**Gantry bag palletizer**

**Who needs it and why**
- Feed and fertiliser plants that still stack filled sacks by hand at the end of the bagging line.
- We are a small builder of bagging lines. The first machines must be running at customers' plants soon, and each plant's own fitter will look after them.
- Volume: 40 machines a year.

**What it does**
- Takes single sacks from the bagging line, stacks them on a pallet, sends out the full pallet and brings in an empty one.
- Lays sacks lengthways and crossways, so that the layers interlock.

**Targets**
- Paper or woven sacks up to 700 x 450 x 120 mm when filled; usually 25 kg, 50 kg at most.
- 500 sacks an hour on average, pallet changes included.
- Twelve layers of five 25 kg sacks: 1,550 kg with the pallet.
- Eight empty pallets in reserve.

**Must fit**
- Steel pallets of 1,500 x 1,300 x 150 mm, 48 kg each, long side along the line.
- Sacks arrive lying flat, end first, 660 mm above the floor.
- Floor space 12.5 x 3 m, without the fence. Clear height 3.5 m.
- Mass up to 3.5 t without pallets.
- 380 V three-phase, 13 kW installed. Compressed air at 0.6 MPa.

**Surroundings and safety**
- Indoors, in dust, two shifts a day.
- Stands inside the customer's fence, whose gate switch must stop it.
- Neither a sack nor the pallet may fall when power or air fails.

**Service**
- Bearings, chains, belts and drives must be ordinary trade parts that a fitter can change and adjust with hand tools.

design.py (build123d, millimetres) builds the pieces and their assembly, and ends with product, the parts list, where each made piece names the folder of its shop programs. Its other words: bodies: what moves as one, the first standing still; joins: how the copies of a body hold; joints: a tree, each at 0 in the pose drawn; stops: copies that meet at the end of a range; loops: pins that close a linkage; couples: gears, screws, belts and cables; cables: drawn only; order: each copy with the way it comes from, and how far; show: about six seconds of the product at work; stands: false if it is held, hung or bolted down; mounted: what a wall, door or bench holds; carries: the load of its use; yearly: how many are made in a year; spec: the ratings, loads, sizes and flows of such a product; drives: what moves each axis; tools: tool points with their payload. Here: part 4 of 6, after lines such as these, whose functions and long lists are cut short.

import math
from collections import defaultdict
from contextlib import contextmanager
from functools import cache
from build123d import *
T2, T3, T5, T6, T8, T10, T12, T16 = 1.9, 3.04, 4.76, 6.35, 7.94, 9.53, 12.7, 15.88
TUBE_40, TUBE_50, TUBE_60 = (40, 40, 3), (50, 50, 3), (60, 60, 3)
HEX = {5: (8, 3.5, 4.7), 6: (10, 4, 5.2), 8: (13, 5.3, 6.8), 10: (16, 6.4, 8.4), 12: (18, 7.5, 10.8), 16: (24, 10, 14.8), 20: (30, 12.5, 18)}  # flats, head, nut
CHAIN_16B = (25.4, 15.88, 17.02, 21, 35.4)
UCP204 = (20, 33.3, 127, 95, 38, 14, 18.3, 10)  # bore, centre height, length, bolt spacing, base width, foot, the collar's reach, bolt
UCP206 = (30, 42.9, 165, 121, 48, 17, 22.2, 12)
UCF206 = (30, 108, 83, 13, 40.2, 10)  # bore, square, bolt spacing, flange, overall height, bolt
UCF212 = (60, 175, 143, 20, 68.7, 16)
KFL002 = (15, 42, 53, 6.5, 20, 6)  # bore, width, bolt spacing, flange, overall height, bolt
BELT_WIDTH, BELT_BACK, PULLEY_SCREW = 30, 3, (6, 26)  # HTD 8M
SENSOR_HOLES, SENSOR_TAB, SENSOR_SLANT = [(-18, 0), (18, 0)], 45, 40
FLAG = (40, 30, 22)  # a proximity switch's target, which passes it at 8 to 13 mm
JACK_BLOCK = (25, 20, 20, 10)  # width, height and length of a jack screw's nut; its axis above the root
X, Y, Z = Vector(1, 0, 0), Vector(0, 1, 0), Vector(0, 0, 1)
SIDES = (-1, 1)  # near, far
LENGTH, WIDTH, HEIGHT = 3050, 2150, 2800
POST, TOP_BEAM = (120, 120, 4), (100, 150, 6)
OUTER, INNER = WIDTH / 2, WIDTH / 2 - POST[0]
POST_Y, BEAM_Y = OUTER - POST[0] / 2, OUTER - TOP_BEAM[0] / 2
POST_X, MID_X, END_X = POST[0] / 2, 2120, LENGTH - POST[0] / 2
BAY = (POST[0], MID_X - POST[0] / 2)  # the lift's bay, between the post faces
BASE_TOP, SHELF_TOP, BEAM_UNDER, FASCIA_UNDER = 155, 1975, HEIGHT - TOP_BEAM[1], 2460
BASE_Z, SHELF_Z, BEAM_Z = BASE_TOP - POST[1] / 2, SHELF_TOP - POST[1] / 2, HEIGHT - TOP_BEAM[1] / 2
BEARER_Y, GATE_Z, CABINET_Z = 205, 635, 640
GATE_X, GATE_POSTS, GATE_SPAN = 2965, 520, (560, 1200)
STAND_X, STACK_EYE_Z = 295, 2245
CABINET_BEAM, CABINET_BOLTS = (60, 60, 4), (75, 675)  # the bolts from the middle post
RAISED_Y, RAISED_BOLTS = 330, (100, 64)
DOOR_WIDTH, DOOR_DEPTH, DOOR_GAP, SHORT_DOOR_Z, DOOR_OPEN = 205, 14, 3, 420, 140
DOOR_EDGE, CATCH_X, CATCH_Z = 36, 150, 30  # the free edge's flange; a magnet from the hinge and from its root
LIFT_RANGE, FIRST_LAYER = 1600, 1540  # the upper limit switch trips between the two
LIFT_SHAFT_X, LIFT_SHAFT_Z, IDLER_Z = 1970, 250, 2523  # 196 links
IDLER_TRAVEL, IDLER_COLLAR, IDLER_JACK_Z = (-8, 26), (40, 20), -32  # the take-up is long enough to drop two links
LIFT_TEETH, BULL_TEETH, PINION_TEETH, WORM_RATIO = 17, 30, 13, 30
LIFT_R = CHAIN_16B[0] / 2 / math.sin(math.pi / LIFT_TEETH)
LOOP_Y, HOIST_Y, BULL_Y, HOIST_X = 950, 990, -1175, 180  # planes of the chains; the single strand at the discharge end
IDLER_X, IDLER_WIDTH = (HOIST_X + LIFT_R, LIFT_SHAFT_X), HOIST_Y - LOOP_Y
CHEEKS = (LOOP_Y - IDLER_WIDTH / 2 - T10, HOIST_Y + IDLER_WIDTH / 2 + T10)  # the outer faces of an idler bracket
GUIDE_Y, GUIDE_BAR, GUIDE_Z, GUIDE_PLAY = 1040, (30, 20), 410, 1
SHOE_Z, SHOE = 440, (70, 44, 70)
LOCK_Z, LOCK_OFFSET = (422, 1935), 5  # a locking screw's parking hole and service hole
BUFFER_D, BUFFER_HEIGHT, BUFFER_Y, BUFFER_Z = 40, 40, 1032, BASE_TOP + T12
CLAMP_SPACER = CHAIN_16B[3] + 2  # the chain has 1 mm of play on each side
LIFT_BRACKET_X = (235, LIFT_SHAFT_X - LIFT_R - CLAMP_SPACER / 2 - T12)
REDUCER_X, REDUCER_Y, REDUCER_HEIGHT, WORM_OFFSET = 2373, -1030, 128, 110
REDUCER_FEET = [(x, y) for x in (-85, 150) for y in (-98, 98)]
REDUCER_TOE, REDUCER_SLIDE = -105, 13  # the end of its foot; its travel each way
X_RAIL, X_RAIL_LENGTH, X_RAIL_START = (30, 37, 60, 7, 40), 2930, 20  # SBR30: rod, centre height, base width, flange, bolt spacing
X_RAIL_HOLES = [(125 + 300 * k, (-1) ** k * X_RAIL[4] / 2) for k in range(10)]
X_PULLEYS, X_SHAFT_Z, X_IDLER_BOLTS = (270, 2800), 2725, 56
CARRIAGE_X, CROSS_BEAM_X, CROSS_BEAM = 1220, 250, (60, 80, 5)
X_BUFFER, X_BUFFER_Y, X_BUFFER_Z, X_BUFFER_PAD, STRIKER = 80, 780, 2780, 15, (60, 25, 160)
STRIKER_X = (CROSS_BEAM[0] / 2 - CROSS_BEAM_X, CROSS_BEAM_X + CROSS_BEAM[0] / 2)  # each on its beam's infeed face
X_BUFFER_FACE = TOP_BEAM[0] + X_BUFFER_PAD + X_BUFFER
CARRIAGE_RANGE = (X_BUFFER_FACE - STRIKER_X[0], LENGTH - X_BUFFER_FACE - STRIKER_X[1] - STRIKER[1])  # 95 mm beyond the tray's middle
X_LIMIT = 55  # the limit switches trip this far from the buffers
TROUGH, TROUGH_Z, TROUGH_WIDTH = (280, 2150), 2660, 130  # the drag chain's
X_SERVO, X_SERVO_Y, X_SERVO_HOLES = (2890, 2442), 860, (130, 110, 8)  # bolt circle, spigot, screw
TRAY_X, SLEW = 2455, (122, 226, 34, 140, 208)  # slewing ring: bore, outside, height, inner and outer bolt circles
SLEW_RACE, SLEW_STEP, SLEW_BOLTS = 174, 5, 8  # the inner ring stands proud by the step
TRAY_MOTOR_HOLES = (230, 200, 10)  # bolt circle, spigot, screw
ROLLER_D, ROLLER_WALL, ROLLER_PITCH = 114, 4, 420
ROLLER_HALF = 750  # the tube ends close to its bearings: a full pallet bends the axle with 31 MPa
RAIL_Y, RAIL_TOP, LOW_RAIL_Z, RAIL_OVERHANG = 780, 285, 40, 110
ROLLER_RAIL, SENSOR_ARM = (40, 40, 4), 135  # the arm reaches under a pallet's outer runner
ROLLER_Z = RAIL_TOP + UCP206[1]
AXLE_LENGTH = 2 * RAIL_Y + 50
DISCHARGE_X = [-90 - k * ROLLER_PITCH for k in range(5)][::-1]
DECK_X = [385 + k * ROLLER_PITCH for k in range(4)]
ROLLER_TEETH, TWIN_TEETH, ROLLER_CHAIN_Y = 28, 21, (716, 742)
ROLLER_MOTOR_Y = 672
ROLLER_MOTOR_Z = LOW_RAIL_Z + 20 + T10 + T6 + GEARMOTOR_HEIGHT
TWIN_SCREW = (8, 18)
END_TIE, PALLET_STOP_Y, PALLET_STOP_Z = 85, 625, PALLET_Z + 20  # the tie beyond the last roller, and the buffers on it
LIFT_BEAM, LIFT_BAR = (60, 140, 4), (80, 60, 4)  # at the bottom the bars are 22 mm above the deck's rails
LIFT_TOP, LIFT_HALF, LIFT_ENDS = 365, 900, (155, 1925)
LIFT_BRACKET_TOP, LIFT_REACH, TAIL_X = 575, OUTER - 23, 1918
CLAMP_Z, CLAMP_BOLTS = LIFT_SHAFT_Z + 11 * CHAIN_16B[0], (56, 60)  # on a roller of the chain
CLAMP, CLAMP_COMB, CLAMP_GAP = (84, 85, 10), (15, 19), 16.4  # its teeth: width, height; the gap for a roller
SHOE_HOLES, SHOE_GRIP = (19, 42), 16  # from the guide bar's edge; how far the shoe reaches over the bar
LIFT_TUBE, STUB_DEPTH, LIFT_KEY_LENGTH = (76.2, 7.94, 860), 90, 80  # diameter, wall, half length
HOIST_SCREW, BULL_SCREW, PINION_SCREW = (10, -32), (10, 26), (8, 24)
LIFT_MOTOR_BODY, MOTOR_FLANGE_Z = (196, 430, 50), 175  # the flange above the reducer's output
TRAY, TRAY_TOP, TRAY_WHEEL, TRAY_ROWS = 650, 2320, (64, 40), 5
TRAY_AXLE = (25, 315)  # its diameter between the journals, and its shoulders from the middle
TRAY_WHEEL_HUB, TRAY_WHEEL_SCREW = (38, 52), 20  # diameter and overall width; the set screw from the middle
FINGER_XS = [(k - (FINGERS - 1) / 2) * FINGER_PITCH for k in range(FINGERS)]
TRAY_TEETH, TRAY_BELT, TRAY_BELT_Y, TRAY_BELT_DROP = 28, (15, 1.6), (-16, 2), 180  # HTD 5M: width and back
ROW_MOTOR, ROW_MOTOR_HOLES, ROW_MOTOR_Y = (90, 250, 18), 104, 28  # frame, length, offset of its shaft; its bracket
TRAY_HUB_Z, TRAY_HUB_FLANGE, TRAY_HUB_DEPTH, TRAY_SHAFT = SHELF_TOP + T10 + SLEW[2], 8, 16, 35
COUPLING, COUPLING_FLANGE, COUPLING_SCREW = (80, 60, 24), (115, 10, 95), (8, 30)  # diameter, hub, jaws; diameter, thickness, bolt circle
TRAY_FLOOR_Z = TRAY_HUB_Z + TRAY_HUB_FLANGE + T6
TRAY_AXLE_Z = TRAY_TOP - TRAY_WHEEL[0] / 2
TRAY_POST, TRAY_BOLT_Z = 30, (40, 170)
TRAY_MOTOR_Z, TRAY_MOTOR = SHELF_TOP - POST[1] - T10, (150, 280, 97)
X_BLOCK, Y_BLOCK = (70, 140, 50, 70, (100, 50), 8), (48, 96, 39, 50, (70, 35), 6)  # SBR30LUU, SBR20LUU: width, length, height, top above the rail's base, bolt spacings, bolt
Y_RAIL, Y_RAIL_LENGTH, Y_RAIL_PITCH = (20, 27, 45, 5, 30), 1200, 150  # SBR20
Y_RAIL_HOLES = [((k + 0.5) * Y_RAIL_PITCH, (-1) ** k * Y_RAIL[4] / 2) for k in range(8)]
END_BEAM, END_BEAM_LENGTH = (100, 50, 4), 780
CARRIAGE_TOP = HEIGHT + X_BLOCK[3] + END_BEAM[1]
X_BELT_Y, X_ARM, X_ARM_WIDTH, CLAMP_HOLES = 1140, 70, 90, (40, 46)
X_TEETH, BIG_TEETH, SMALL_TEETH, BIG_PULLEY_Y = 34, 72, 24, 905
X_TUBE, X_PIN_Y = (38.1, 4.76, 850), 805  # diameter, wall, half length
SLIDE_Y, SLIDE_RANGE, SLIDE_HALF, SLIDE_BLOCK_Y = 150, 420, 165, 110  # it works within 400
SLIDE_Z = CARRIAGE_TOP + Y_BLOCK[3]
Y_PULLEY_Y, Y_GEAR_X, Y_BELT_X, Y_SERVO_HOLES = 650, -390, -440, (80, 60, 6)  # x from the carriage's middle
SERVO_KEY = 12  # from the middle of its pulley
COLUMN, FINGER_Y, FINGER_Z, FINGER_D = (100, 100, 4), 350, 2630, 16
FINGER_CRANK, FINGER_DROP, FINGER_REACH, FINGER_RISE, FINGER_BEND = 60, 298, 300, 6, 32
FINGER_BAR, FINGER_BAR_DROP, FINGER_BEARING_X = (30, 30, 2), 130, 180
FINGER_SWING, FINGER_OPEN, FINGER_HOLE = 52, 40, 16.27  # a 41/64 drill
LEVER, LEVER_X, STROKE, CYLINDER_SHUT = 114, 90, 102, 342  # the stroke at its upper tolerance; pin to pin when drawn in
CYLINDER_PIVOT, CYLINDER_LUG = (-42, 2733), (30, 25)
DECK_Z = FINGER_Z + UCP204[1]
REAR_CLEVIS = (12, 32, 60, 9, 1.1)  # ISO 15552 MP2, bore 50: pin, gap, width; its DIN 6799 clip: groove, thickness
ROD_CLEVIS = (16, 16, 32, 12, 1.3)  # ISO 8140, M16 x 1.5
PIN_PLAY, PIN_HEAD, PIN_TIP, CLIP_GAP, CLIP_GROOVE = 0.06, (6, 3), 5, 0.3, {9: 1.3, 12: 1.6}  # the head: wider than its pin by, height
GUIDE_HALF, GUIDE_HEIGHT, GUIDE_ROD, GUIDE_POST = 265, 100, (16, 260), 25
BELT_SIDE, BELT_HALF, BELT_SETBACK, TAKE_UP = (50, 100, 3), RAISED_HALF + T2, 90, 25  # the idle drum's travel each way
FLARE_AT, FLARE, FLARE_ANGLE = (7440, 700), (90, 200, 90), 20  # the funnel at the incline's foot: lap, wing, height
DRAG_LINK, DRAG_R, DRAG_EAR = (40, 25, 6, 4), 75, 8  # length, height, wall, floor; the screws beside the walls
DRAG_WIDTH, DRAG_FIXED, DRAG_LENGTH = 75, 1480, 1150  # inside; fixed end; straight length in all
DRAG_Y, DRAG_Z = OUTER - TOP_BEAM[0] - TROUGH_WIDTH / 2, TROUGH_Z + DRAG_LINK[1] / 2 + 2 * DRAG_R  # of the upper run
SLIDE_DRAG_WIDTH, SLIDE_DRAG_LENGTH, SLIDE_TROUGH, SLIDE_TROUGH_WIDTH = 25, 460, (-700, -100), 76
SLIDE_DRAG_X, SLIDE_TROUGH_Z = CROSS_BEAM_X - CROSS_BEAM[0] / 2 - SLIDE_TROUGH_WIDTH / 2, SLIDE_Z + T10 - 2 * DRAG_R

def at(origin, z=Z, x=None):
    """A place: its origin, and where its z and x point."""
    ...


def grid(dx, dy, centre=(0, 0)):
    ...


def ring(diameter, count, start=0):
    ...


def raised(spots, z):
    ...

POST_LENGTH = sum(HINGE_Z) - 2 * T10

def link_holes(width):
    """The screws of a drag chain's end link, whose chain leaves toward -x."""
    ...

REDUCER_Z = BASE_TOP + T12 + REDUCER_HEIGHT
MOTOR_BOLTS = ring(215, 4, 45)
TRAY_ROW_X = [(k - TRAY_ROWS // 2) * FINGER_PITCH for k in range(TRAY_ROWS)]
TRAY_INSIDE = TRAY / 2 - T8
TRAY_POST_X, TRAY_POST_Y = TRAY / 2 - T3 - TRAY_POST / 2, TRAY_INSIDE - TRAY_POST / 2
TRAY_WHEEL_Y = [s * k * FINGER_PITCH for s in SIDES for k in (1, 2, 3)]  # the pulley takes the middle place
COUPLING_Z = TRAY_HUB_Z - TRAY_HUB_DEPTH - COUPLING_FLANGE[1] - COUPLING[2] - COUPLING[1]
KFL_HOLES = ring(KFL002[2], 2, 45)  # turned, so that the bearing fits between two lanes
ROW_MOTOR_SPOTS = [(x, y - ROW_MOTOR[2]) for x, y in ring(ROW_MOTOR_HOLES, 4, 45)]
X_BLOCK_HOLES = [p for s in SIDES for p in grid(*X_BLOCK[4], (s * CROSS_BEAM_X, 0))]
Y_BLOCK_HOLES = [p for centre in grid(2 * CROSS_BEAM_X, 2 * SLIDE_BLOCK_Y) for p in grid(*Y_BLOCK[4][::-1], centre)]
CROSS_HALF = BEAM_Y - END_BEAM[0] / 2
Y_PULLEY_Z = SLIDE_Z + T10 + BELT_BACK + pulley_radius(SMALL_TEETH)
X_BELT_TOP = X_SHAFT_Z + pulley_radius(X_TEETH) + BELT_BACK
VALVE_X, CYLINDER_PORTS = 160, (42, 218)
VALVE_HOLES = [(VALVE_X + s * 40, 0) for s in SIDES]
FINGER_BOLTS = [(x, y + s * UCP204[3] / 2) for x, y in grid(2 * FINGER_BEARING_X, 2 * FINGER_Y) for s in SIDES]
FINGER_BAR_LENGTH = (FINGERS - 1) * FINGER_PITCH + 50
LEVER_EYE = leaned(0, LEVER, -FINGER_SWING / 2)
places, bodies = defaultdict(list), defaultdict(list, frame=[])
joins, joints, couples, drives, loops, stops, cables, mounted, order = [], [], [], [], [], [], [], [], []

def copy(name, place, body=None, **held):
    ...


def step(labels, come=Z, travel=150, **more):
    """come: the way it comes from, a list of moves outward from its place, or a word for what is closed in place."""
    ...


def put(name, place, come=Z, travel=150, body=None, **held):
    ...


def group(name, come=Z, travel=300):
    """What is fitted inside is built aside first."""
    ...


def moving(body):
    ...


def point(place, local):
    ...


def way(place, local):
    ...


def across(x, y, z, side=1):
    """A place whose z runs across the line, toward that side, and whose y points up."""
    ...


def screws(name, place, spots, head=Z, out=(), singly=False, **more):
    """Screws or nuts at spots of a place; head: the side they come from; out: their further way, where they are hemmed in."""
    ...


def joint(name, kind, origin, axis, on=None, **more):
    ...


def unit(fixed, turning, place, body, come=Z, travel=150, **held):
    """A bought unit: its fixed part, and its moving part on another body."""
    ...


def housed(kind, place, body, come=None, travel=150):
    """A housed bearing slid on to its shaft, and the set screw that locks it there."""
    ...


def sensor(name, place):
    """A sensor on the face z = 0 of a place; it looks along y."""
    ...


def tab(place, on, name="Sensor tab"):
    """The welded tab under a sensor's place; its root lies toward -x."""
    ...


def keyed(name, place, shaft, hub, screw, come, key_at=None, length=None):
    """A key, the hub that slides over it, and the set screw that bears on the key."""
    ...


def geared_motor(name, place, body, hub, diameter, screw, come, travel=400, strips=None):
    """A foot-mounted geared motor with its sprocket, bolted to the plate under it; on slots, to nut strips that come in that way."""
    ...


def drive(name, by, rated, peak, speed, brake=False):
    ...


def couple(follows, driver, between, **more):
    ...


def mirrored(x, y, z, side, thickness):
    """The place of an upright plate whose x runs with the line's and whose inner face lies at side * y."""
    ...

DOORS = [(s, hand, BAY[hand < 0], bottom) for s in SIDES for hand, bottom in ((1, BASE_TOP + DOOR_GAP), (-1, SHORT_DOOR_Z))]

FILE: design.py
def catches(s, hand, edge):
    """A door's two magnets: under the fascia, and over the base beam or the bearing plate."""
    foot = BASE_TOP if hand > 0 else SHORT_DOOR_Z - 15
    return [at((edge + hand * CATCH_X, s * (OUTER - T2 - 8), z), s * Y, up * -s * X) for z, up in ((FASCIA_UNDER - CATCH_Z, 1), (foot + CATCH_Z, -1))]


STACK_EYE = at((1135, OUTER - 45, STACK_EYE_Z), -X, -Z)
TOP_EYE_TAB = at((POST_X, INNER - SENSOR_TAB, 2180), Z, -Y)
SACK_BRACKET = at((LENGTH + 10, -330, BEAM_UNDER - 70), -Y, -X)
SACK_EYE_TAB = at(SACK_BRACKET.position + Y * (T5 + SENSOR_TAB), -X, Y)
TOP_EYE, SACK_EYE = (place * Rot(0, 0, -SENSOR_SLANT) for place in (TOP_EYE_TAB, SACK_EYE_TAB))  # across the pallet; on to the sack
LIFT_SWITCH_Z = 330
LIFT_SWITCHES = [at((BAY[0] - 4, INNER - SENSOR_TAB, LIFT_SWITCH_Z + z), Z, -Y) for z in (0, LIFT_RANGE)]
PALLET_EYE = at((STAND_X + 30 + SENSOR_TAB, POST_Y, 440), -Z, X)
CARRIAGE_SWITCH_Y = TOP_BEAM[0] - OUTER + SENSOR_TAB

CARRIAGE_SWITCHES = [at((x + k * (CROSS_BEAM_X + FLAG[0] / 2 + 9 - X_LIMIT) - 9, CARRIAGE_SWITCH_Y, HEIGHT - 20), X, Y) for k, x in zip(SIDES, CARRIAGE_RANGE)]
TRAY_SWITCH = at((TRAY_X - 9, BEARER_Y + POST[0] / 2 + SENSOR_TAB, SHELF_TOP - 7), X, Y)
TRAY_EYE = at((MID_X + POST[0] / 2 + SENSOR_TAB, -INNER - 35, TRAY_TOP + 40), Z, X)
REDUCER_JACK = at((REDUCER_X + REDUCER_TOE - REDUCER_SLIDE - 4, REDUCER_Y - 90, BASE_TOP + T12), -X, -Y)
RESISTOR = at((2480, INNER - T5, CABINET_Z - 190), -Y, X)
AIR_SET = at((END_X, OUTER + T8, 1300), Y, -X)
PORTAL_EARTH = at((2790, INNER + CABINET_BEAM[0], CABINET_Z - 30), Y)


def with_nut_plates(name, place, plates, come, weld):
    """A beam with tapped plates pushed in from its ends and plug-welded: (name, place, the end it comes from)."""
    with group(f"{name.lower()} with nut plates", come, 150):
        beam = put(name, place, weld=weld)
        for plate_name, spot, end in plates:
            put(plate_name, spot, end, 300, weld=beam)
    return beam


def cabinet_nuts(z):
    return [("Cabinet nut plate", at((MID_X + POST[0] / 2 + x, INNER + 30, z)), k * X) for k, x in zip(SIDES, CABINET_BOLTS)]


with group("portal", Z, 100):
    posts, top_beams, base_beams, bearing_plates = {}, {}, {}, {}
    for s, name in zip(SIDES, ("Near", "Far")):
        base_beams[s] = put("Base beam", at((POST[0], s * POST_Y, BASE_Z)))
        posts[s, 0] = put("Door post", at((POST_X, s * POST_Y, T10 + (s > 0) * POST_LENGTH), s * Y, -s * Z), -X, weld=base_beams[s])
        posts[s, 2] = put("Corner post", at((END_X, s * POST_Y, T10), X, Z), X, weld=base_beams[s])
        posts[s, 1] = put("Middle post", at((MID_X, s * POST_Y, BASE_TOP if s > 0 else BEAM_UNDER), s * Y, s * Z), weld=base_beams[s])
        inside = [across(x, s * (OUTER - TOP_BEAM[2]), X_SHAFT_Z, -s) for x in X_PULLEYS]
        plates = zip(("Idler nut plate", "Bearing nut plate"), inside, (-X, X))
        top_beams[s] = with_nut_plates(f"{name} top beam", at((POST[0], s * BEAM_Y, BEAM_Z)), plates, Z, [posts[s, k] for k in range(3)])
        for x in LIFT_BRACKET_X:
            put("Buffer pad", at((x + T12 / 2, s * BUFFER_Y, BASE_TOP)), weld=base_beams[s])
        for k, x, inward in ((0, POST_X, X), (2, END_X, -X)):
            mounted.append(put("Post foot", at((x, s * POST_Y, 0), Z, inward if s * inward.X < 0 else -s * Y), -Z, weld=posts[s, k]))
            put("Post cap", at((x, s * POST_Y, T10 + POST_LENGTH)), weld=posts[s, k])
    put("Shelf beam", at((MID_X + POST[0] / 2, -POST_Y, SHELF_Z)), -Y, weld=[posts[-1, 1], posts[-1, 2]])
    with_nut_plates("Far shelf beam", at((MID_X + POST[0] / 2, POST_Y, SHELF_Z)), cabinet_nuts(SHELF_TOP - POST[1] + POST[2]), Y, [posts[1, 1], posts[1, 2]])
    between = lambda k: [posts[s, k] for s in SIDES]
    for k, x in ((0, POST_X), (2, END_X)):
        put("Cross beam", at((x, -INNER, BASE_Z), Z, Y), weld=between(k))
    shelf_ends = [put("Cross beam", at((x, -INNER, SHELF_Z), Z, Y), weld=between(k)) for k, x in ((1, MID_X), (2, END_X))]
    for s in SIDES:
        put("Raised pad", at((LENGTH + T16 / 2, s * RAISED_Y, SHELF_Z), X), X, weld=shelf_ends[1])
    top_ends = [put("Top end beam", at((x, -INNER, BEAM_Z), Z, Y), weld=between(k)) for k, x in ((0, TOP_BEAM[0] / 2), (2, LENGTH - TOP_BEAM[0] / 2))]
    bearers = [put("Shelf beam", at((MID_X + POST[0] / 2, s * BEARER_Y, SHELF_Z)), weld=shelf_ends) for s in SIDES]
    put("Shelf plate", at((TRAY_X, 0, SHELF_TOP)), weld=bearers)
    put("Tray motor plate", at((TRAY_X, 0, SHELF_TOP - POST[1] - T10)), -Z, weld=bearers)
    gate_bar = put("Gate bar", at((GATE_X, -INNER, GATE_Z), Z, Y), weld=between(2))
    put("Jack block", REDUCER_JACK, weld=put("Reducer plate", at((REDUCER_X, REDUCER_Y, BASE_TOP)), weld=base_beams[-1]))
    put("Servo hanger", mirrored(X_SERVO[0], X_SERVO_Y + T5, X_SERVO[1], 1, T10), -X, 50, weld=top_ends[1])
    put("Back panel", at((MID_X + POST[0] / 2, OUTER - 80, SHELF_TOP)), Y, weld=[posts[1, 1], posts[1, 2]])
    lift_stops, fascias = [], {}
    for s in SIDES:
        bearing_plates[s] = put("Lift bearing plate", mirrored(LIFT_SHAFT_X, OUTER - T16, LIFT_SHAFT_Z, s, T16), s * Y, weld=[base_beams[s], posts[s, 1]])
        for k, hand in ((0, 1), (1, -1)):
            guide = put("Guide bar", at((BAY[k] + hand * GUIDE_BAR[0] / 2, s * GUIDE_Y, GUIDE_Z), hand * X, Z), hand * X, weld=posts[s, k])
            lift_stops.append(put("Lift stop", at((BAY[k], s * GUIDE_Y, SHOE_Z + SHOE[2] + LIFT_RANGE), Z, hand * X), weld=[posts[s, k], guide]))
        for x in IDLER_X:
            with group(f"idler bracket {len(places['Idler roof']) + 1}", -Z, 50):
                roof = put("Idler roof", at((x, s * (LOOP_Y + HOIST_Y) / 2, BEAM_UNDER - T12), Z, s * X), weld=top_beams[s])
                for y, face, out in zip((CHEEKS[0], CHEEKS[1] - T10), CHEEKS, (-s * Y, s * Y)):
                    cheek = put("Take up cheek" if x == LIFT_SHAFT_X else "Idler cheek", mirrored(x, y, IDLER_Z, s, T10), -Z, weld=roof)
                    if x == LIFT_SHAFT_X:
                        put("Jack block", at((x, s * face, IDLER_Z + IDLER_JACK_Z), -Z, Z.cross(out)), out, 30, weld=cheek)
        fascias[s] = put("Fascia", at((BAY[s < 0], s * OUTER, FASCIA_UNDER), Z, s * X), s * Y, weld=top_beams[s])
    for s, hand, edge, _ in DOORS:
        for place, root in zip(catches(s, hand, edge), (fascias[s], base_beams[s] if hand > 0 else bearing_plates[s])):
            put("Catch tab", place * Pos(0, 0, -T8), s * Y, 50, weld=root)
    for s in SIDES:
        put("Gate post", at((GATE_X + TUBE_50[0], s * GATE_POSTS, GATE_SPAN[0]), X, Z), X, weld=gate_bar)
        for x, inward, beam in zip((TOP_BEAM[0], LENGTH - TOP_BEAM[0]), (X, -X), top_ends):
            put("Carriage stop", at((x, s * X_BUFFER_Y, X_BUFFER_Z), inward), inward, 30, weld=beam)
    place = at((MID_X + POST[0] / 2, INNER + 30, CABINET_Z - 30))
    cabinet_beam = with_nut_plates("Cabinet beam", place, cabinet_nuts(CABINET_Z - CABINET_BEAM[2] - T8), Y, [posts[1, 1], posts[1, 2]])
    put("Earth stud", PORTAL_EARTH, Y, weld=cabinet_beam)
    put("Resistor plate", RESISTOR * Pos(0, 0, -T5), -Y, weld=cabinet_beam)
    put("Air set pad", AIR_SET * Pos(0, 0, -T8), Y, weld=posts[1, 2])
    put("Chain trough", at((TROUGH[0], OUTER - TOP_BEAM[0], TROUGH_Z)), weld=top_beams[1])
    stand = put("Sensor stand", at((STAND_X, POST_Y, BASE_TOP), X, Z), weld=base_beams[1])
    put("Sensor strip", STACK_EYE * Pos(0, 0, -T12), [-Z * 20, -Y * 400], weld=top_beams[1])
    bracket = put("Sack eye bracket", SACK_BRACKET * Pos(0, 0, -T5), -Z, weld=top_ends[1])
    tab(SACK_EYE_TAB, bracket, "Slanted tab")
    tab(TOP_EYE_TAB, posts[1, 0], "Slanted tab")
    for place in LIFT_SWITCHES:
        tab(place, posts[1, 0], "Lift switch tab")
    for spots, carrier in (([PALLET_EYE], stand), ([TRAY_EYE], posts[-1, 1]), ([TRAY_SWITCH], bearers[1]), (CARRIAGE_SWITCHES, top_beams[-1])):
        for place in spots:
            tab(place, carrier)
for place in (STACK_EYE, TOP_EYE, PALLET_EYE, SACK_EYE, TRAY_EYE):
    sensor("Photocell", place)
for place in (TRAY_SWITCH, *LIFT_SWITCHES, *CARRIAGE_SWITCHES):
    sensor("Proximity switch", place)

conveyor_parts = {}


def drum(frame, names, length, disc_thickness, axle_start, travel=900):
    """A tube welded to its axle by two discs; the axle runs along z of the place."""
    shell = put(names[0], frame * Pos(0, 0, -length / 2))
    discs = [put(names[1], frame * Pos(0, 0, s * (length / 2 - 3) - (s > 0) * disc_thickness), s * way(frame, Z), weld=shell) for s in SIDES]
    return shell, put(names[2], frame * Pos(0, 0, axle_start), -way(frame, Z), travel, weld=discs)


def roller_conveyor(name, rail, xs, driven, come, end_stop=False):
    """A welded tube frame with rollers in pillow blocks; a gearmotor drives the roller numbered driven and the next."""
    motor_x = xs[driven] + ROLLER_PITCH / 2
    with group(f"{name} conveyor", come, 3000):
        with group(f"{name} frame"):
            legs, rails = {}, {}
            for s in SIDES:
                rails[s] = put(rail, at((xs[0] - RAIL_OVERHANG, s * RAIL_Y, RAIL_TOP - 20)))
                for k, x in enumerate(xs):
                    legs[s, k] = put("Roller leg", at((x, s * RAIL_Y, T6), X, Z), -Z, weld=rails[s])
                for k, x in enumerate(xs[:-1]):
                    put("Low rail", at((x + 20, s * RAIL_Y, LOW_RAIL_Z)), s * Y, weld=[legs[s, k], legs[s, k + 1]])
                for k, x in enumerate(xs):
                    mounted.append(put("Roller foot", at((x, s * RAIL_Y, 0), Z, -s * X), -Z, weld=legs[s, k]))
            tied = sorted({0, driven, driven + 1, len(xs) - 1})
            ties = {k: put("Roller tie", at((xs[k], 20 - RAIL_Y, LOW_RAIL_Z), Z, Y), Z, 400, weld=[legs[s, k] for s in SIDES]) for k in tied}
            end_tie = put("Roller tie", at((xs[0] - END_TIE, 20 - RAIL_Y, RAIL_TOP - 20), Z, Y), weld=rails.values())
            seats = [at((xs[0] - END_TIE - 20, s * PALLET_STOP_Y, PALLET_STOP_Z), X) for s in SIDES if end_stop]
            for seat in seats:
                put("Pallet stop", seat * Pos(0, 0, -T12), -X, weld=end_tie)
            put("Roller motor plate", at((motor_x, ROLLER_MOTOR_Y, LOW_RAIL_Z + 20)), Z, 400, weld=[ties[driven], ties[driven + 1]])
            tab(eye := at((xs[0] + 120, RAIL_Y - 20 - SENSOR_ARM, RAIL_TOP - 20), -X, -Y), rails[1], "Sensor arm")
        for seat in seats:
            put("Cellular buffer", seat, X, 30)
        put("Motor packing", at((motor_x, ROLLER_MOTOR_Y, LOW_RAIL_Z + 20 + T10)))
        motor, shaft = across(motor_x, ROLLER_MOTOR_Y, ROLLER_MOTOR_Z), f"{name} motor"
        pair, twin = geared_motor("Roller gearmotor", motor, shaft, "Twin sprocket", 56, TWIN_SCREW, Z)
        sensor("Photocell", eye)
        conveyor_parts[name] = motor, eye
        drive(shaft, pair, 180, 300, 210)  # 5.1 N m x 40, 90 %; a full pallet asks 34
        for k, x in enumerate(xs):
            body = f"{name} roller {k + 1}"
            joint(body, "hinge", (x, 0, ROLLER_Z), Y)
            with group(body):
                with moving(body), group(f"{body} weldment"):
                    shell, _ = drum(across(x, 0, ROLLER_Z), ("Roller tube", "Roller disc", "Roller axle"), 2 * ROLLER_HALF, T10, -AXLE_LENGTH / 2, AXLE_LENGTH)
                    if k - driven in (0, 1):
                        wheel = put("Roller sprocket", across(x, ROLLER_CHAIN_Y[k - driven] - T8 / 2, ROLLER_Z), Y, weld=shell)
                for s in SIDES:
                    housed("Pillow 206", across(x, s * RAIL_Y, ROLLER_Z, s), body)
            feet = [(x + i * UCP206[3] / 2, j * RAIL_Y) for i in SIDES for j in SIDES]
            screws("Bolt m12x70", Pos(), raised(feet, RAIL_TOP + UCP206[5]))
            screws("Nut m12", Pos(), raised(feet, RAIL_TOP - 40), -Z)
            if k - driven in (0, 1):
                loop = put("Roller chain " + "ab"[k - driven], across(motor_x, ROLLER_CHAIN_Y[k - driven], ROLLER_MOTOR_Z), "opened")
                couple(body, shaft, [wheel, twin], belt=loop)


roller_conveyor("deck", "Deck rail", DECK_X, 1, [Z * 200, -X * 2200])
roller_conveyor("discharge", "Discharge rail", DISCHARGE_X, 3, -X, True)

joint("lift", "slide", (sum(LIFT_ENDS) / 2, 0, LIFT_TOP), Z, range=(0, LIFT_RANGE))
joint("lift shaft", "hinge", (LIFT_SHAFT_X, 0, LIFT_SHAFT_Z), Y)
hoist_wheels, shoes = {}, []
with moving("lift shaft"), group("lift shaft", [Z * 300, -X * 200]):
    with group("lift shaft weldment"):
        place = at((LIFT_SHAFT_X, 0, LIFT_SHAFT_Z), Y, Z)
        torque_tube = put("Lift torque tube", place * Pos(0, 0, -LIFT_TUBE[2]))
        for s, name in zip(SIDES, ("Near lift stub", "Far lift stub")):
            put(name, place, s * Y, weld=torque_tube)
    for s in SIDES:
        hoist_wheels[s] = keyed("Hoist sprocket", at((LIFT_SHAFT_X, s * LOOP_Y, LIFT_SHAFT_Z), s * Y, Z), 60, 100, HOIST_SCREW, [s * Y * 350], 0)
for s in SIDES:
    place = across(LIFT_SHAFT_X, s * OUTER, LIFT_SHAFT_Z, s)
    housed("Flange 212", place, "lift shaft", travel=200)
    screws("Bolt m16x35", place, raised(grid(UCF212[2], UCF212[2]), UCF212[3]))
    for x in LIFT_BRACKET_X:
        buffer = put("Buffer", at((x + T12 / 2, s * BUFFER_Y, BUFFER_Z)), Z, 30)

with moving("lift"):
    with group("lift frame", [Z * 600, -Y * 2400]):
        middle = LIFT_TOP - LIFT_BEAM[1] / 2
        sides = {s: put("Lift side", at((LIFT_ENDS[0] + T3, s * (LIFT_HALF - LIFT_BEAM[0] / 2), middle))) for s in SIDES}
        for x in (LIFT_ENDS[0] + 40, LIFT_ENDS[1] - 40):
            put("Lift end", at((x, LIFT_BEAM[0] - LIFT_HALF, middle), Z, Y), weld=sides.values())
        between_rollers = [(x + ROLLER_PITCH / 2, LIFT_BEAM[0] - LIFT_HALF, LIFT_TOP - LIFT_BAR[1] / 2 + 2) for x in DECK_X[:-1]]
        lift_bars = [put("Lift bar", at(spot, Z, Y), weld=sides.values()) for spot in between_rollers]
        put("Switch flag", at((LIFT_ENDS[0] + 18, LIFT_HALF, LIFT_SWITCH_Z + 9), Y, X), Y, weld=sides[1])
        brackets = {}
        for s in SIDES:
            for x, out in ((LIFT_ENDS[0] + T3, -X), (LIFT_ENDS[1] - T3, X)):
                put("Lift cap", at((x, s * (LIFT_HALF - LIFT_BEAM[0] / 2), middle), out, Z.cross(out)), out, weld=sides[s])
            for name, x in zip(("Hoist", "Loop"), LIFT_BRACKET_X):
                brackets[s, name] = put(f"{name} bracket", at((x + (s < 0) * T12, 0, 0), s * X, s * Y), s * Y, weld=sides[s])
                put(f"{name} shelf", at((0, 0, SHOE_Z - (s > 0) * T12), s * Z, X), s * Y, weld=brackets[s, name])
        for s in SIDES:
            for x, z, up in ((HOIST_X, SHOE_Z, Z), (TAIL_X, SHOE_Z - T12, -Z)):
                with group(f"chain anchor {len(places['Chain anchor']) + 1}", up, 60):
                    put("Chain anchor", at(Vector(x, s * HOIST_Y, z) + up * 25, up))
                    put("Nut m16", at(Vector(x, s * HOIST_Y, z) + up * HEX[16][2], -up), -up, 60)
                put("Nut m16", at(Vector(x, s * HOIST_Y, z) - up * T12, -up), -up, 45)
    for s in SIDES:
        for k, hand in ((0, 1), (1, -1)):
            place = at((BAY[k] + hand * GUIDE_BAR[0], s * GUIDE_Y, SHOE_Z), Z, hand * X)
            shoes.append(put("Guide shoe", place, [Z * 200, hand * X * 40]))
            put("Shoe cap", place * Pos(0, 0, SHOE[2]))
            screws("Cap screw m8x90", place, [(x, 0, SHOE[2] + T5) for x in SHOE_HOLES])
# For service these four screws are moved to the guide bars' upper holes, and the empty lift is let down on them
for s in SIDES:
    screws("Bolt m10x35", Pos(), [(x + hand * (GUIDE_BAR[0] / 2 + LOCK_OFFSET), s * (GUIDE_Y + GUIDE_BAR[1] / 2), LOCK_Z[0]) for x, hand in zip(BAY, (1, -1))], s * Y)
stops += [{"joint": "lift", "at": 0, "between": [brackets[1, "Loop"], buffer]}, {"joint": "lift", "at": LIFT_RANGE, "between": [shoes[0], lift_stops[0]]}]

for s, side in zip(SIDES, ("near", "far")):
    idlers, from_below = {}, [-Z * 300, -s * Y * 400, -X * 800]
    for x, end in zip(IDLER_X, ("discharge", "infeed")):
        for y, chain in ((LOOP_Y, "loop"), (HOIST_Y, "hoist")):
            place, body = at((x, s * y, IDLER_Z), Y, Z), f"{side} {end} {chain} idler"
            if (end, chain) == ("discharge", "loop"):
                put("Idler spacer", place * Pos(0, 0, -IDLER_WIDTH / 2), from_below)
                continue
            joint(body, "hinge", place.position, Y)
            idlers[body] = unit("Idler race", "Idler sprocket", place, body, from_below)[1], chain
        if end == "discharge":
            screws("Bolt m20x120", Pos(), [(x, s * CHEEKS[0], IDLER_Z)], -s * Y, [-s * Y * 300])
            put("Nut m20", at((x, s * CHEEKS[1], IDLER_Z), s * Y), [s * Y * 22, X * 200, -s * Y * 400])
            continue
        # Two jack screws push the axle up by its collars; its nut then clamps it
        collars = [at((x, s * y, IDLER_Z), out) for y, out in zip(CHEEKS, (-s * Y, s * Y))]
        for place in collars:
            put("Idler collar", place, -X, 200)
        put("Nut m20", collars[1] * Pos(0, 0, IDLER_COLLAR[1]), -X, 200)
        screws("Bolt m20x160", collars[0], [(0, 0, IDLER_COLLAR[1])], Z, [-s * Y * 300])
        screws("Bolt m10x60", Pos(), [point(place, Z * JACK_BLOCK[3]) - Z * (IDLER_COLLAR[0] / 2 + 60) for place in collars], -Z)
    chains = {"loop": put("Lift chain", at((LIFT_SHAFT_X, s * LOOP_Y, LIFT_SHAFT_Z), Y, Z), "opened"), "hoist": put("Hoist chain", at((0, s * HOIST_Y, 0), Y, Z), "opened")}
    with moving("lift"):
        place = at((LIFT_BRACKET_X[1] + T12 + CLAMP_SPACER, s * LOOP_Y, CLAMP_Z), X, Y)
        step([copy("Clamp spacer", place * Pos(*spot, -CLAMP_SPACER)) for spot in grid(*CLAMP_BOLTS)], [X * 60, Z * 300])
        clamp = put("Chain clamp", place, [X * 40, Z * 300])
        screws("Bolt m10x45", place, raised(grid(*CLAMP_BOLTS), CLAMP[2]), out=[Z * 300])
    for body, (idler, chain) in idlers.items():
        couple(body, "lift shaft", [idler, hoist_wheels[s]], belt=chains[chain])
    couple("lift shaft", "lift", [clamp, hoist_wheels[s]], belt=chains["loop"])

reducer = across(REDUCER_X, REDUCER_Y, REDUCER_Z, -1)
lift_motor = at((REDUCER_X + WORM_OFFSET, REDUCER_Y, REDUCER_Z + MOTOR_FLANGE_Z), -Z, -Y)
joint("lift worm wheel", "hinge", reducer.position, Y)
joint("lift motor", "hinge", lift_motor.position, Z)
worm_wheel, worm = copy("Worm wheel", reducer * Rot(0, 0, 90), "lift worm wheel"), copy("Worm", lift_motor, "lift motor")
step([copy("Lift reducer", reducer), worm_wheel, worm], -Y, 300)
screws("Bolt m12x45", reducer, [(x, 16 - REDUCER_HEIGHT, z) for x, z in REDUCER_FEET], Y)
screws("Nut m12", reducer, [(x, -REDUCER_HEIGHT - T12, z) for x, z in REDUCER_FEET], -Y)
screws("Bolt m10x60", REDUCER_JACK, [(0, JACK_BLOCK[3], 60 - REDUCER_SLIDE - 4)])
with group("lift motor", Z, 100):
    pair = unit("Lift motor", "Lift motor shaft", lift_motor, "lift motor")
    put("Key 28", lift_motor * Pos(0, 0, 36), -Y, 20, "lift motor")
for x, y in MOTOR_BOLTS:
    screws("Bolt m12x30", lift_motor, [(x, y, -14)], -Z, [way(lift_motor, (x, y, 0)) * 0.5, Z * 550, -Y * 500])
with moving("lift worm wheel"):
    pinion = keyed("Lift pinion", at((REDUCER_X, BULL_Y, REDUCER_Z), -Y, Z), 42, 72, PINION_SCREW, -Y, 15)
with moving("lift shaft"):
    bull = keyed("Bull sprocket", at((LIFT_SHAFT_X, BULL_Y, LIFT_SHAFT_Z), -Y, Z), 60, 100, BULL_SCREW, -Y, 17)
couple("lift worm wheel", "lift shaft", [pinion, bull], belt=put("Reducer chain", at((LIFT_SHAFT_X, BULL_Y, LIFT_SHAFT_Z), -Y, Z), "opened"))
couple("lift motor", "lift worm wheel", [worm, worm_wheel], ratio=WORM_RATIO, unit=True)
LIFT_RATIO = WORM_RATIO * BULL_TEETH / PINION_TEETH
LIFT_FORCE = round(26.5 * LIFT_RATIO * 0.72 / LIFT_R * 1000, -2)  # 26.5 N m at the motor, 72 % through worm and chains; a full pallet asks 16,700 N
drive("lift", pair, LIFT_FORCE, 1.5 * LIFT_FORCE, round(1440 / 60 / LIFT_RATIO * LIFT_TEETH * CHAIN_16B[0]), True)

tray = Pos(TRAY_X, 0, 0)
joint("tray", "hinge", (TRAY_X, 0, TRAY_HUB_Z), Z, range=(-90, 180))
place = tray * at(Z * TRAY_MOTOR_Z)
with group("tray drive", [-Z * 400]):
    step(pair := [copy("Tray reducer", place), copy("Tray motor shaft", place, "tray"), copy("Tray motor", place)])
    with moving("tray"):
        keyed("Coupling hub", tray * at(Z * COUPLING_Z), TRAY_SHAFT, COUPLING[0], COUPLING_SCREW, Z, length=20)
screws("Bolt m10x25", place, raised(ring(TRAY_MOTOR_HOLES[0], 6, 30), -16), -Z, singly=True)
drive("tray", pair[:2], 190, 300, 195, True)  # 5.1 N m x 43, 87 %; 90 degrees in 1 s with a sack
place = tray * at(Z * (SHELF_TOP + T10))
unit("Slewing outer ring", "Slewing inner ring", place, "tray")
screws("Cap screw m8x30", place, raised(ring(SLEW[4], SLEW_BOLTS), SLEW[2] - SLEW_STEP - 8.6))
row_at = lambda x, y, side=1: tray * at((x, y, TRAY_AXLE_Z), side * Y, Z)
row_motor = tray * across(TRAY_ROW_X[-1], ROW_MOTOR_Y + T6, TRAY_AXLE_Z - TRAY_BELT_DROP, -1)


def on_axle(name, place, come, shaft=TRAY_AXLE[0]):
    """A wheel or pulley slid along its axle, and its set screw."""
    label = put(name, place, come, TRAY)
    screws("Set screw m6x8", place, [(shaft / 2 + 8, 0, TRAY_WHEEL_SCREW)], X)
    return label


with moving("tray"):
    put("Coupling spider", tray * at(Z * (COUPLING_Z + COUPLING[1])))
    with group("tray hub"):
        put("Tray hub", tray * at(Z * TRAY_HUB_Z))
        put("Coupling flange", place := tray * at(Z * (TRAY_HUB_Z - TRAY_HUB_DEPTH)), -Z)
        screws("Cap screw m8x25", place, raised(ring(COUPLING_FLANGE[2], 6), -COUPLING_FLANGE[1]), -Z)
    with group("tray box", Z, 400):
        floor = put("Tray floor", tray * at(Z * (TRAY_FLOOR_Z - T6)))
        put("Row motor bracket", row_motor, weld=floor)
        for x, y in grid(2 * TRAY_POST_X, 2 * TRAY_POST_Y):
            put("Tray post", tray * at((x, y, TRAY_FLOOR_Z), Y, Z), weld=floor)
        put("Switch flag", tray * at((0, TRAY_INSIDE - 17, TRAY_FLOOR_Z - T6), -Z), -Z, weld=floor)
        for k in SIDES:
            put("Tray end", tray * at((k * TRAY / 2, -k * TRAY_INSIDE, TRAY_FLOOR_Z), Z, k * Y), k * X, weld=floor)
    screws("Cap screw m8x30", tray, raised(ring(SLEW[3], SLEW_BOLTS), TRAY_FLOOR_Z))
    joint("tray rows", "hinge", row_motor.position, -Y)
    pair = unit("Row gearmotor", "Row gearmotor shaft", row_motor, "tray rows", [Y * 60, -X * 150, Z * 400])
    screws("Cap screw m6x16", row_motor, raised(ROW_MOTOR_SPOTS, T6))
    with moving("tray rows"):
        pulleys = {"tray rows": on_axle("Row motor pulley", row_at(TRAY_ROW_X[-1], 0) * Pos(-TRAY_BELT_DROP, 0, 0), [-Y * 60, -X * 150, Z * 400], KFL002[0])}
    drive("tray rows", pair, 6.3, 10, 900, True)  # 0.87 N m x 9, 81 %: 0.5 m/s; stopping a 50 kg sack at 2 m/s2 asks 3.2
    walls = {s: tray * across(0, s * TRAY_INSIDE, TRAY_FLOOR_Z, s) for s in SIDES}
    for s, wall in walls.items():
        put("Tray side", wall, s * Y)
        screws("Cap screw m8x20", wall, [(k * TRAY_POST_X, z, T8) for k in SIDES for z in TRAY_BOLT_Z])
    driver = "tray rows"
    for k, x in list(enumerate(TRAY_ROW_X))[::-1]:
        row, seats = f"tray row {k + 1}", {s: tray * across(x, s * TRAY / 2, TRAY_AXLE_Z, s) for s in SIDES}
        joint(row, "hinge", (TRAY_X + x, 0, TRAY_AXLE_Z), -Y)
        with group(row):
            with moving(row):
                put("Tray axle", row_at(x, 0))
                pulleys[row] = on_axle("Tray pulley", row_at(x, 0), Y)
                for y in TRAY_WHEEL_Y:
                    on_axle("Tray wheel", row_at(x, y, math.copysign(1, y)), math.copysign(1, y) * Y)
            for s, seat in seats.items():
                unit("Tray bearing outer", "Tray bearing inner", seat, row, s * Y)
                with moving(row):
                    screws("Set screw m4x4", seat, [(0, KFL002[0] / 2 + 4, KFL002[4] - 4)], Y)
        for seat in seats.values():
            screws("Cap screw m6x14", seat, raised(KFL_HOLES, KFL002[3]))
        # Each belt is slipped over its two rows before they are dropped in
        name, heading = ("Row motor belt", -Z) if driver == "tray rows" else ("Row belt", X)
        loop = put(name, tray * at((x, TRAY_BELT_Y[1 - k % 2], TRAY_AXLE_Z), Y, heading), "threaded")
        couple(row, driver, [pulleys[row], pulleys[driver]], belt=loop)
        driver = row

FINGER_ROWS = ("near fingers", "far fingers")
OVER_TRAY = {"cross slide": -SLIDE_Y, **dict.fromkeys(FINGER_ROWS, FINGER_SWING - FINGER_OPEN)}  # the gripper runs in centred and wide open
joint("carriage", "slide", (CARRIAGE_X, 0, CARRIAGE_TOP), X, range=tuple(x - CARRIAGE_X for x in CARRIAGE_RANGE), after=OVER_TRAY)
joint("carriage shaft", "hinge", (X_PULLEYS[1], 0, X_SHAFT_Z), Y)
joint("carriage servo", "hinge", (X_SERVO[0], X_SERVO_Y, X_SERVO[1]), Y)
shaft_at = lambda y, side=1: at((X_PULLEYS[1], y, X_SHAFT_Z), side * Y, Z)
with moving("carriage shaft"):
    stubs = {-1: put("Near carriage stub", shaft_at(0), -Y, 500)}
    torque_tube = put("Carriage torque tube", shaft_at(0), [Y * (STUB_DEPTH + 5), -X * 40, Z * 300])
    big_pulley = put("Big pulley", shaft_at(BIG_PULLEY_Y, -1), Z, 300)
place = carriage_servo = at((X_SERVO[0], X_SERVO_Y, X_SERVO[1]), Y, X)
put("Servo shim", place, -Y)
step(x_drive := [copy("Carriage gearhead", place), copy("Carriage servo shaft", place, "carriage servo"), copy("Carriage servo", place)], -Y, 400)
screws("Bolt m8x25", place, raised(ring(X_SERVO_HOLES[0], 4, 45), T5 + T10), out=[-X * 200])
with moving("carriage servo"):
    servo_pulley = keyed("Servo pulley", place * Pos(0, 0, BIG_PULLEY_Y - X_SERVO_Y), 28, 52, PULLEY_SCREW, [Y * 53, -X * 200], SERVO_KEY)
# Endless belts are not threaded but bent over the slackened pulleys, this one before the far stub goes in
couple("carriage servo", "carriage shaft", [servo_pulley, big_pulley], belt=put("Servo belt", at((0, BIG_PULLEY_Y, 0), -Y, X), "threaded"))
with moving("carriage shaft"):
    with group("far carriage stub", Y, 500):
        stubs[1] = put("Far carriage stub", shaft_at(0))
        put("Key 30", shaft_at(BIG_PULLEY_Y - 15))
    for s in SIDES:
        put("Spring pin", shaft_at(s * X_PIN_Y) * at((-20, 0, 0), X), Z, 50, press=[torque_tube, stubs[s]])
    screws("Set screw m6x8", shaft_at(BIG_PULLEY_Y, -1), [(26, 0, PULLEY_SCREW[1])], X)
x_pulleys, x_idlers, x_buffers = {}, {}, []
for s, side in zip(SIDES, ("near", "far")):
    place = across(X_PULLEYS[1], s * OUTER, X_SHAFT_Z, s)
    housed("Flange 206", place, "carriage shaft")
    screws("Bolt m10x30", place, raised(grid(UCF206[2], UCF206[2]), UCF206[3]))
    with moving("carriage shaft"):
        x_pulleys[s] = keyed("Belt pulley", shaft_at(s * X_BELT_Y, s), 30, 54, PULLEY_SCREW, s * Y, 15)
    place = across(X_PULLEYS[0], s * OUTER, X_SHAFT_Z, s)
    put("Idler plate", place, s * Y)
    screws("Bolt m8x30", place, raised(grid(X_IDLER_BOLTS, X_IDLER_BOLTS), T12))
    put("Idler standoff", place * Pos(0, 0, T12), s * Y)
    joint(f"{side} belt idler", "hinge", (X_PULLEYS[0], s * X_BELT_Y, X_SHAFT_Z), Y)
    x_idlers[s] = unit("Belt idler race", "Belt idler", place * Pos(0, 0, X_BELT_Y - OUTER), f"{side} belt idler", s * Y)[1]
    screws("Bolt m12x85", place, [(0, 0, X_BELT_Y - OUTER + 20)])
    place = at((X_RAIL_START, s * BEAM_Y, HEIGHT))
    step([copy("Carriage rail", place), *(copy("Carriage block", at((CARRIAGE_X + k * CROSS_BEAM_X, s * BEAM_Y, HEIGHT + X_BLOCK[3])), "carriage") for k in SIDES)])
    screws("Cap screw m6x16", place, raised(X_RAIL_HOLES, X_RAIL[3]))
    for x, inward in zip((X_BUFFER_FACE, LENGTH - X_BUFFER_FACE), (X, -X)):
        x_buffers.append(put("Carriage buffer", at(Vector(x, s * X_BUFFER_Y, X_BUFFER_Z) - inward * X_BUFFER, inward), inward, 30))
x_belts = {s: put("Carriage belt", at((0, s * X_BELT_Y, X_SHAFT_Z), -Y, X), "threaded") for s in SIDES}


def drag_chain(name, links, width, body, come, out=()):
    """Its two end links: one on a trough's floor, one on the moving body."""
    step([copy(f"{name} fixed end", links[0]), copy(f"{name} moving end", links[1], body)], come)
    screws("Cap screw m5x12", links[0], raised(link_holes(width), DRAG_LINK[3]), out=out)
    screws("Nut m5", links[0], raised(link_holes(width), -T2), -Z)
    with moving(body):
        screws("Cap screw m5x10", links[1], raised(link_holes(width), DRAG_LINK[3]))


carriage, slide, barrels = Pos(CARRIAGE_X, 0, 0), Pos(CARRIAGE_X, SLIDE_Y, 0), {}

with moving("carriage"), group("carriage", Z, 700):
    joint("cross slide", "slide", point(slide, Z * SLIDE_Z), Y, range=(-SLIDE_RANGE - SLIDE_Y, SLIDE_RANGE - SLIDE_Y))
    with group("carriage frame"):
        ends = {s: put("Carriage end", carriage * at((-END_BEAM_LENGTH / 2, s * BEAM_Y, CARRIAGE_TOP - END_BEAM[1] / 2))) for s in SIDES}
        cross_beams = {k: put("Carriage beam", carriage * at((k * CROSS_BEAM_X, -CROSS_HALF, CARRIAGE_TOP - CROSS_BEAM[1] / 2), Z, Y), weld=ends.values()) for k in SIDES}
        for s in SIDES:
            for k in SIDES:
                put("Carriage cap", carriage * at((k * END_BEAM_LENGTH / 2, s * BEAM_Y, CARRIAGE_TOP - END_BEAM[1] / 2), k * X), k * X, weld=ends[s])
            put("Belt arm", carriage * at((X_ARM - s * X_ARM_WIDTH / 2, s * OUTER, X_BELT_TOP), Z, s * X), s * Y, weld=ends[s])
            outrigger = put("Outrigger", carriage * at((Y_GEAR_X, s * Y_PULLEY_Y, CARRIAGE_TOP - 32)), -X, weld=cross_beams[-1])
            put("Cross motor stand" if s < 0 else "Cross idler stand", carriage * at((Y_GEAR_X, s * Y_PULLEY_Y, Y_PULLEY_Z), -X, -Y), -X, weld=outrigger)
            put("Slide stop", carriage * across(CROSS_BEAM_X, s * (SLIDE_RANGE + SLIDE_HALF + BUFFER_HEIGHT), CARRIAGE_TOP + 60, s), weld=cross_beams[1])
        strikers = {}
        for k, x in zip(SIDES, STRIKER_X):
            for s in SIDES:
                strikers[k] = put("Carriage striker", carriage * at((x, s * X_BUFFER_Y, CARRIAGE_TOP - 10), Z, -Y), X, 30, weld=cross_beams[k])
            put("Switch flag", carriage * at((k * CROSS_BEAM_X, CARRIAGE_SWITCH_Y, CARRIAGE_TOP - CROSS_BEAM[1]), -Z), -Z, weld=cross_beams[k])
        put("Chain bracket", carriage * at((0, DRAG_Y, CARRIAGE_TOP - CROSS_BEAM[1] - T5)), -Z, weld=cross_beams[1])
        put("Slide trough", carriage * at((CROSS_BEAM_X - CROSS_BEAM[0] / 2, SLIDE_TROUGH[1], SLIDE_TROUGH_Z), Z, -Y), -X, weld=cross_beams[1])
        SLIDE_SWITCH_X = -CROSS_BEAM_X - CROSS_BEAM[0] / 2 - SENSOR_TAB
        SLIDE_SWITCHES = [carriage * at((SLIDE_SWITCH_X, s * (SLIDE_RANGE + 14) - 9, CARRIAGE_TOP - 5), Y, -X) for s in SIDES]
        for place in SLIDE_SWITCHES:
            tab(place, cross_beams[-1])
    for place in SLIDE_SWITCHES:
        sensor("Proximity switch", place)
    for k in SIDES:
        place = carriage * at((k * CROSS_BEAM_X, -Y_RAIL_LENGTH / 2, CARRIAGE_TOP), Z, Y)
        rail = copy("Cross rail", place)
        blocks = {s: copy("Cross block", slide * at((k * CROSS_BEAM_X, s * SLIDE_BLOCK_Y, SLIDE_Z), Z, Y), "cross slide") for s in SIDES}
        step([rail, *blocks.values()])
        run_clear = {label: (0, s * (Y_RAIL_PITCH - SLIDE_BLOCK_Y), 0) for s, label in blocks.items()}  # the blocks are run between the rail's holes
        screws("Cap screw m5x10", place, raised(Y_RAIL_HOLES, Y_RAIL[3]), aside=run_clear)
    y_buffers = [put("Cellular buffer", carriage * at((CROSS_BEAM_X, s * (SLIDE_RANGE + SLIDE_HALF + BUFFER_HEIGHT), CARRIAGE_TOP + 60), -s * Y), -s * Y, 30) for s in SIDES]
    with moving("cross slide"):
        with group("gripper frame", [Z * 15, Y * 180, Z * 400]):
            deck = put("Gripper deck", slide * at(Z * DECK_Z))
            for s in SIDES:
                put("Cylinder lug", slide * at((s * LEVER_X, s * CYLINDER_PIVOT[0], CYLINDER_PIVOT[1])), weld=deck)
            column = put("Gripper column", slide * at(Z * (DECK_Z + T10), X, Z), weld=deck)
            slide_plate = put("Slide plate", slide * at(Z * SLIDE_Z), weld=column)
            put("Switch flag", slide * at((SLIDE_SWITCH_X, 0, SLIDE_Z), -Z, Y), -Z, weld=slide_plate)
        screws("Cap screw m6x20", slide, raised(Y_BLOCK_HOLES, SLIDE_Z + T10))
        put("Valve bank", slide * at((VALVE_X, 0, SLIDE_Z + T10)))
        screws("Cap screw m5x30", slide, raised(VALVE_HOLES, SLIDE_Z + T10 + 20))
        for s, side in zip(SIDES, ("near", "far")):
            half, row = slide * Rot(0, 0, 90 - 90 * s), f"{side} fingers"
            hinge = half * Pos(0, FINGER_Y, FINGER_Z)
            swung = hinge * Rot(FINGER_OPEN, 0, 0)
            joint(row, "hinge", hinge.position, s * X, range=(-FINGER_OPEN, FINGER_SWING - FINGER_OPEN))
            with group(row, -Z, 300):
                with moving(row), group(f"{row} weldment"):
                    carrier = put("Finger bar", swung * at((-FINGER_BAR_LENGTH / 2, FINGER_CRANK, -FINGER_BAR_DROP)))
                    arms = [put(name, swung * at((x, 0, 0), X, Y), way(swung, Z), weld=carrier) for name, x in (("Finger arm", -LEVER_X - T10 / 2), ("Finger lever", LEVER_X - T12 / 2))]
                    put("Finger shaft", swung * at((-FINGER_BEARING_X - 22, 0, 0), X), -s * X, 450, weld=arms)
                    for x in FINGER_XS:
                        put("Finger", swung * Pos(x, FINGER_CRANK, 0), way(swung, -Z), 60, weld=carrier)
                for k in SIDES:
                    housed("Pillow 204", hinge * at((k * FINGER_BEARING_X, 0, 0), k * X, -k * Y), row)
            screws("Bolt m10x25", half, [(x, y, DECK_Z - UCP204[5]) for x, y in FINGER_BOLTS if y > 0], -Z)
            rear, eye = point(half, (LEVER_X, *CYLINDER_PIVOT)), point(swung, (LEVER_X, *LEVER_EYE))
            aim, out = (eye - rear).normalized(), (eye - rear).length - CYLINDER_SHUT
            barrel = barrels[s] = at(rear, aim, -s * X)
            joint(f"{side} cylinder", "hinge", rear, X)
            joint(f"{side} piston", "slide", eye, aim, f"{side} cylinder", range=(-out, STROKE - out))
            step(pair := [copy("Finger cylinder", barrel, f"{side} cylinder"), copy("Finger piston", barrel * Pos(0, 0, out), f"{side} piston")], [Z * 60, s * Y * 300, Z * 400])
            for spot, part, clevis, names in ((rear, "cylinder", REAR_CLEVIS, ("Clevis pin", "Pin clip")), (eye, "piston", ROD_CLEVIS, ("Rod pin", "Rod pin clip"))):
                place, body = at(spot + s * X * (clevis[2] / 2), -s * X, Z.cross(s * X)), f"{side} {part}"
                pin = put(names[0], place, s * X, clevis[2] + 10, body)
                put(names[1], place * Pos(0, 0, clevis[2] + CLIP_GAP + 0.1) * Rot(0, 0, 90), -way(place, Y), 20, body, snap=pin)
            loops.append({"between": [f"{side} piston", row], "at": tuple(eye), "axis": (1, 0, 0)})
            drive(row, pair, 101, 134, 180)  # at 0.6 MPa: 101 N m opening, 121 holding shut, where a 50 kg sack asks 58
    place = cross_servo = carriage * at((Y_GEAR_X, -Y_PULLEY_Y, Y_PULLEY_Z), -X, -Y)
    joint("cross servo", "hinge", place.position, X)
    step(y_drive := [copy("Cross gearhead", place), copy("Cross servo shaft", place, "cross servo"), copy("Cross servo", place)], [X * 100, Z * 200])
    screws("Cap screw m6x20", place, raised(ring(Y_SERVO_HOLES[0], 4, 45), T10))
    with moving("cross servo"):
        y_pulley = keyed("Cross pulley", place * Pos(0, 0, Y_GEAR_X - Y_BELT_X), 19, 43, PULLEY_SCREW, -X, 15)
    place = carriage * at((Y_BELT_X, Y_PULLEY_Y, Y_PULLEY_Z), -X, Y)
    joint("cross idler", "hinge", place.position, X)
    put("Cross idler spacer", place * Pos(0, 0, Y_BELT_X - Y_GEAR_X + T10), -X)
    y_idler = unit("Cross idler race", "Cross idler", place, "cross idler", -X)[1]
    screws("Bolt m12x85", place, [(0, 0, 20)])
    screws("Nut m12", place, [(0, 0, Y_BELT_X - Y_GEAR_X)], -Z)
    y_belt = put("Cross belt", carriage * at((Y_BELT_X, 0, Y_PULLEY_Z), X, Y), "threaded")
    with moving("cross slide"):
        place = slide * at((Y_BELT_X, 0, SLIDE_Z + T10 + BELT_BACK), -Z, Y)
        y_clamp = put("Belt clamp", place, -X)
        screws("Cap screw m6x25", place, raised(grid(*CLAMP_HOLES), BELT_BACK + T10))
    links = [frame * at((SLIDE_DRAG_X, -SLIDE_HALF, z), Z, Y) for frame, z in ((carriage, SLIDE_TROUGH_Z), (slide, SLIDE_Z + T10))]
    drag_chain("Slide chain", links, SLIDE_DRAG_WIDTH, "cross slide", [-Y * 60])
with moving("carriage"):
    for s in SIDES:
        screws("Cap screw m8x16", carriage * Pos(0, s * BEAM_Y, 0), raised(X_BLOCK_HOLES, CARRIAGE_TOP - END_BEAM[1] + END_BEAM[2]), out=[Z * 150])
        place = carriage * at((X_ARM, s * X_BELT_Y, X_BELT_TOP - BELT_BACK))
        x_clamp = put("Belt clamp", place, s * Y)
        screws("Cap screw m6x20", place, raised(grid(*CLAMP_HOLES), BELT_BACK + T8))
drag_chain("Drag chain", [at((DRAG_FIXED, DRAG_Y, TROUGH_Z)), at((CARRIAGE_X, DRAG_Y, CARRIAGE_TOP - CROSS_BEAM[1] - T5), -Z)], DRAG_WIDTH, "carriage", [-X * 600, Z * 400], [Z * 40, X * 300, Z * 300])
for s, side in zip(SIDES, ("near", "far")):
    couple(f"{side} belt idler", "carriage shaft", [x_idlers[s], x_pulleys[s]], belt=x_belts[s])
couple("carriage shaft", "carriage", [x_clamp, x_pulleys[1]], belt=x_belts[1])
couple("cross idler", "cross servo", [y_idler, y_pulley], belt=y_belt)
couple("cross servo", "cross slide", [y_clamp, y_pulley], belt=y_belt)
for k, s in enumerate(SIDES):
    stops.append({"joint": "carriage", "at": CARRIAGE_RANGE[k] - CARRIAGE_X, "between": [strikers[s], x_buffers[2 + k]]})
    stops.append({"joint": "cross slide", "at": s * SLIDE_RANGE - SLIDE_Y, "between": [slide_plate, y_buffers[k]]})
drive("carriage", x_drive[:2], 1190, 3400, 1500)  # 6.4 N m x 9 on a 43 mm radius, 90 %; 6 m/s2 empty
drive("cross slide", y_drive[:2], 350, 1000, 800)  # 2.4 N m x 5 on a 31 mm radius, 90 %
# A sack lies loose on the fingers, so with one both axes keep to 2 m/s2, which a friction of 0.21 holds; a cycle then takes 4.4 s


def fit_guide(name, rod, frame, start, length, rods, z, posts, half=BELT_HALF, flared=False):
    """A sack guide on two rods, each clamped in a post. Its face lies GUIDE_HALF from the middle."""
    for s in SIDES:
        with group(f"guide {sum(len(places[n]) for n in ('Raised guide', 'Slope guide') if n in places) + 1}", [-s * way(frame, Y) * 280, way(frame, Z) * 300]):
            guide = put(name, frame * at((start + (s < 0) * length, s * GUIDE_HALF, z), Z, s * X))
            for x in rods:
                put(rod, frame * at((x, s * (GUIDE_HALF + T3), z + posts), s * Y), s * way(frame, Y), weld=guide)
            if flared:
                put("Guide flare", at((FLARE_AT[0], s * GUIDE_HALF, FLARE_AT[1] + (s < 0) * FLARE[2]), s * Y, s * Z), -s * Y, weld=guide)
        screws("Bolt m8x20", frame, [(x, s * (half + GUIDE_POST / 2), z + posts + GUIDE_ROD[0] / 2 + 20) for x in rods])
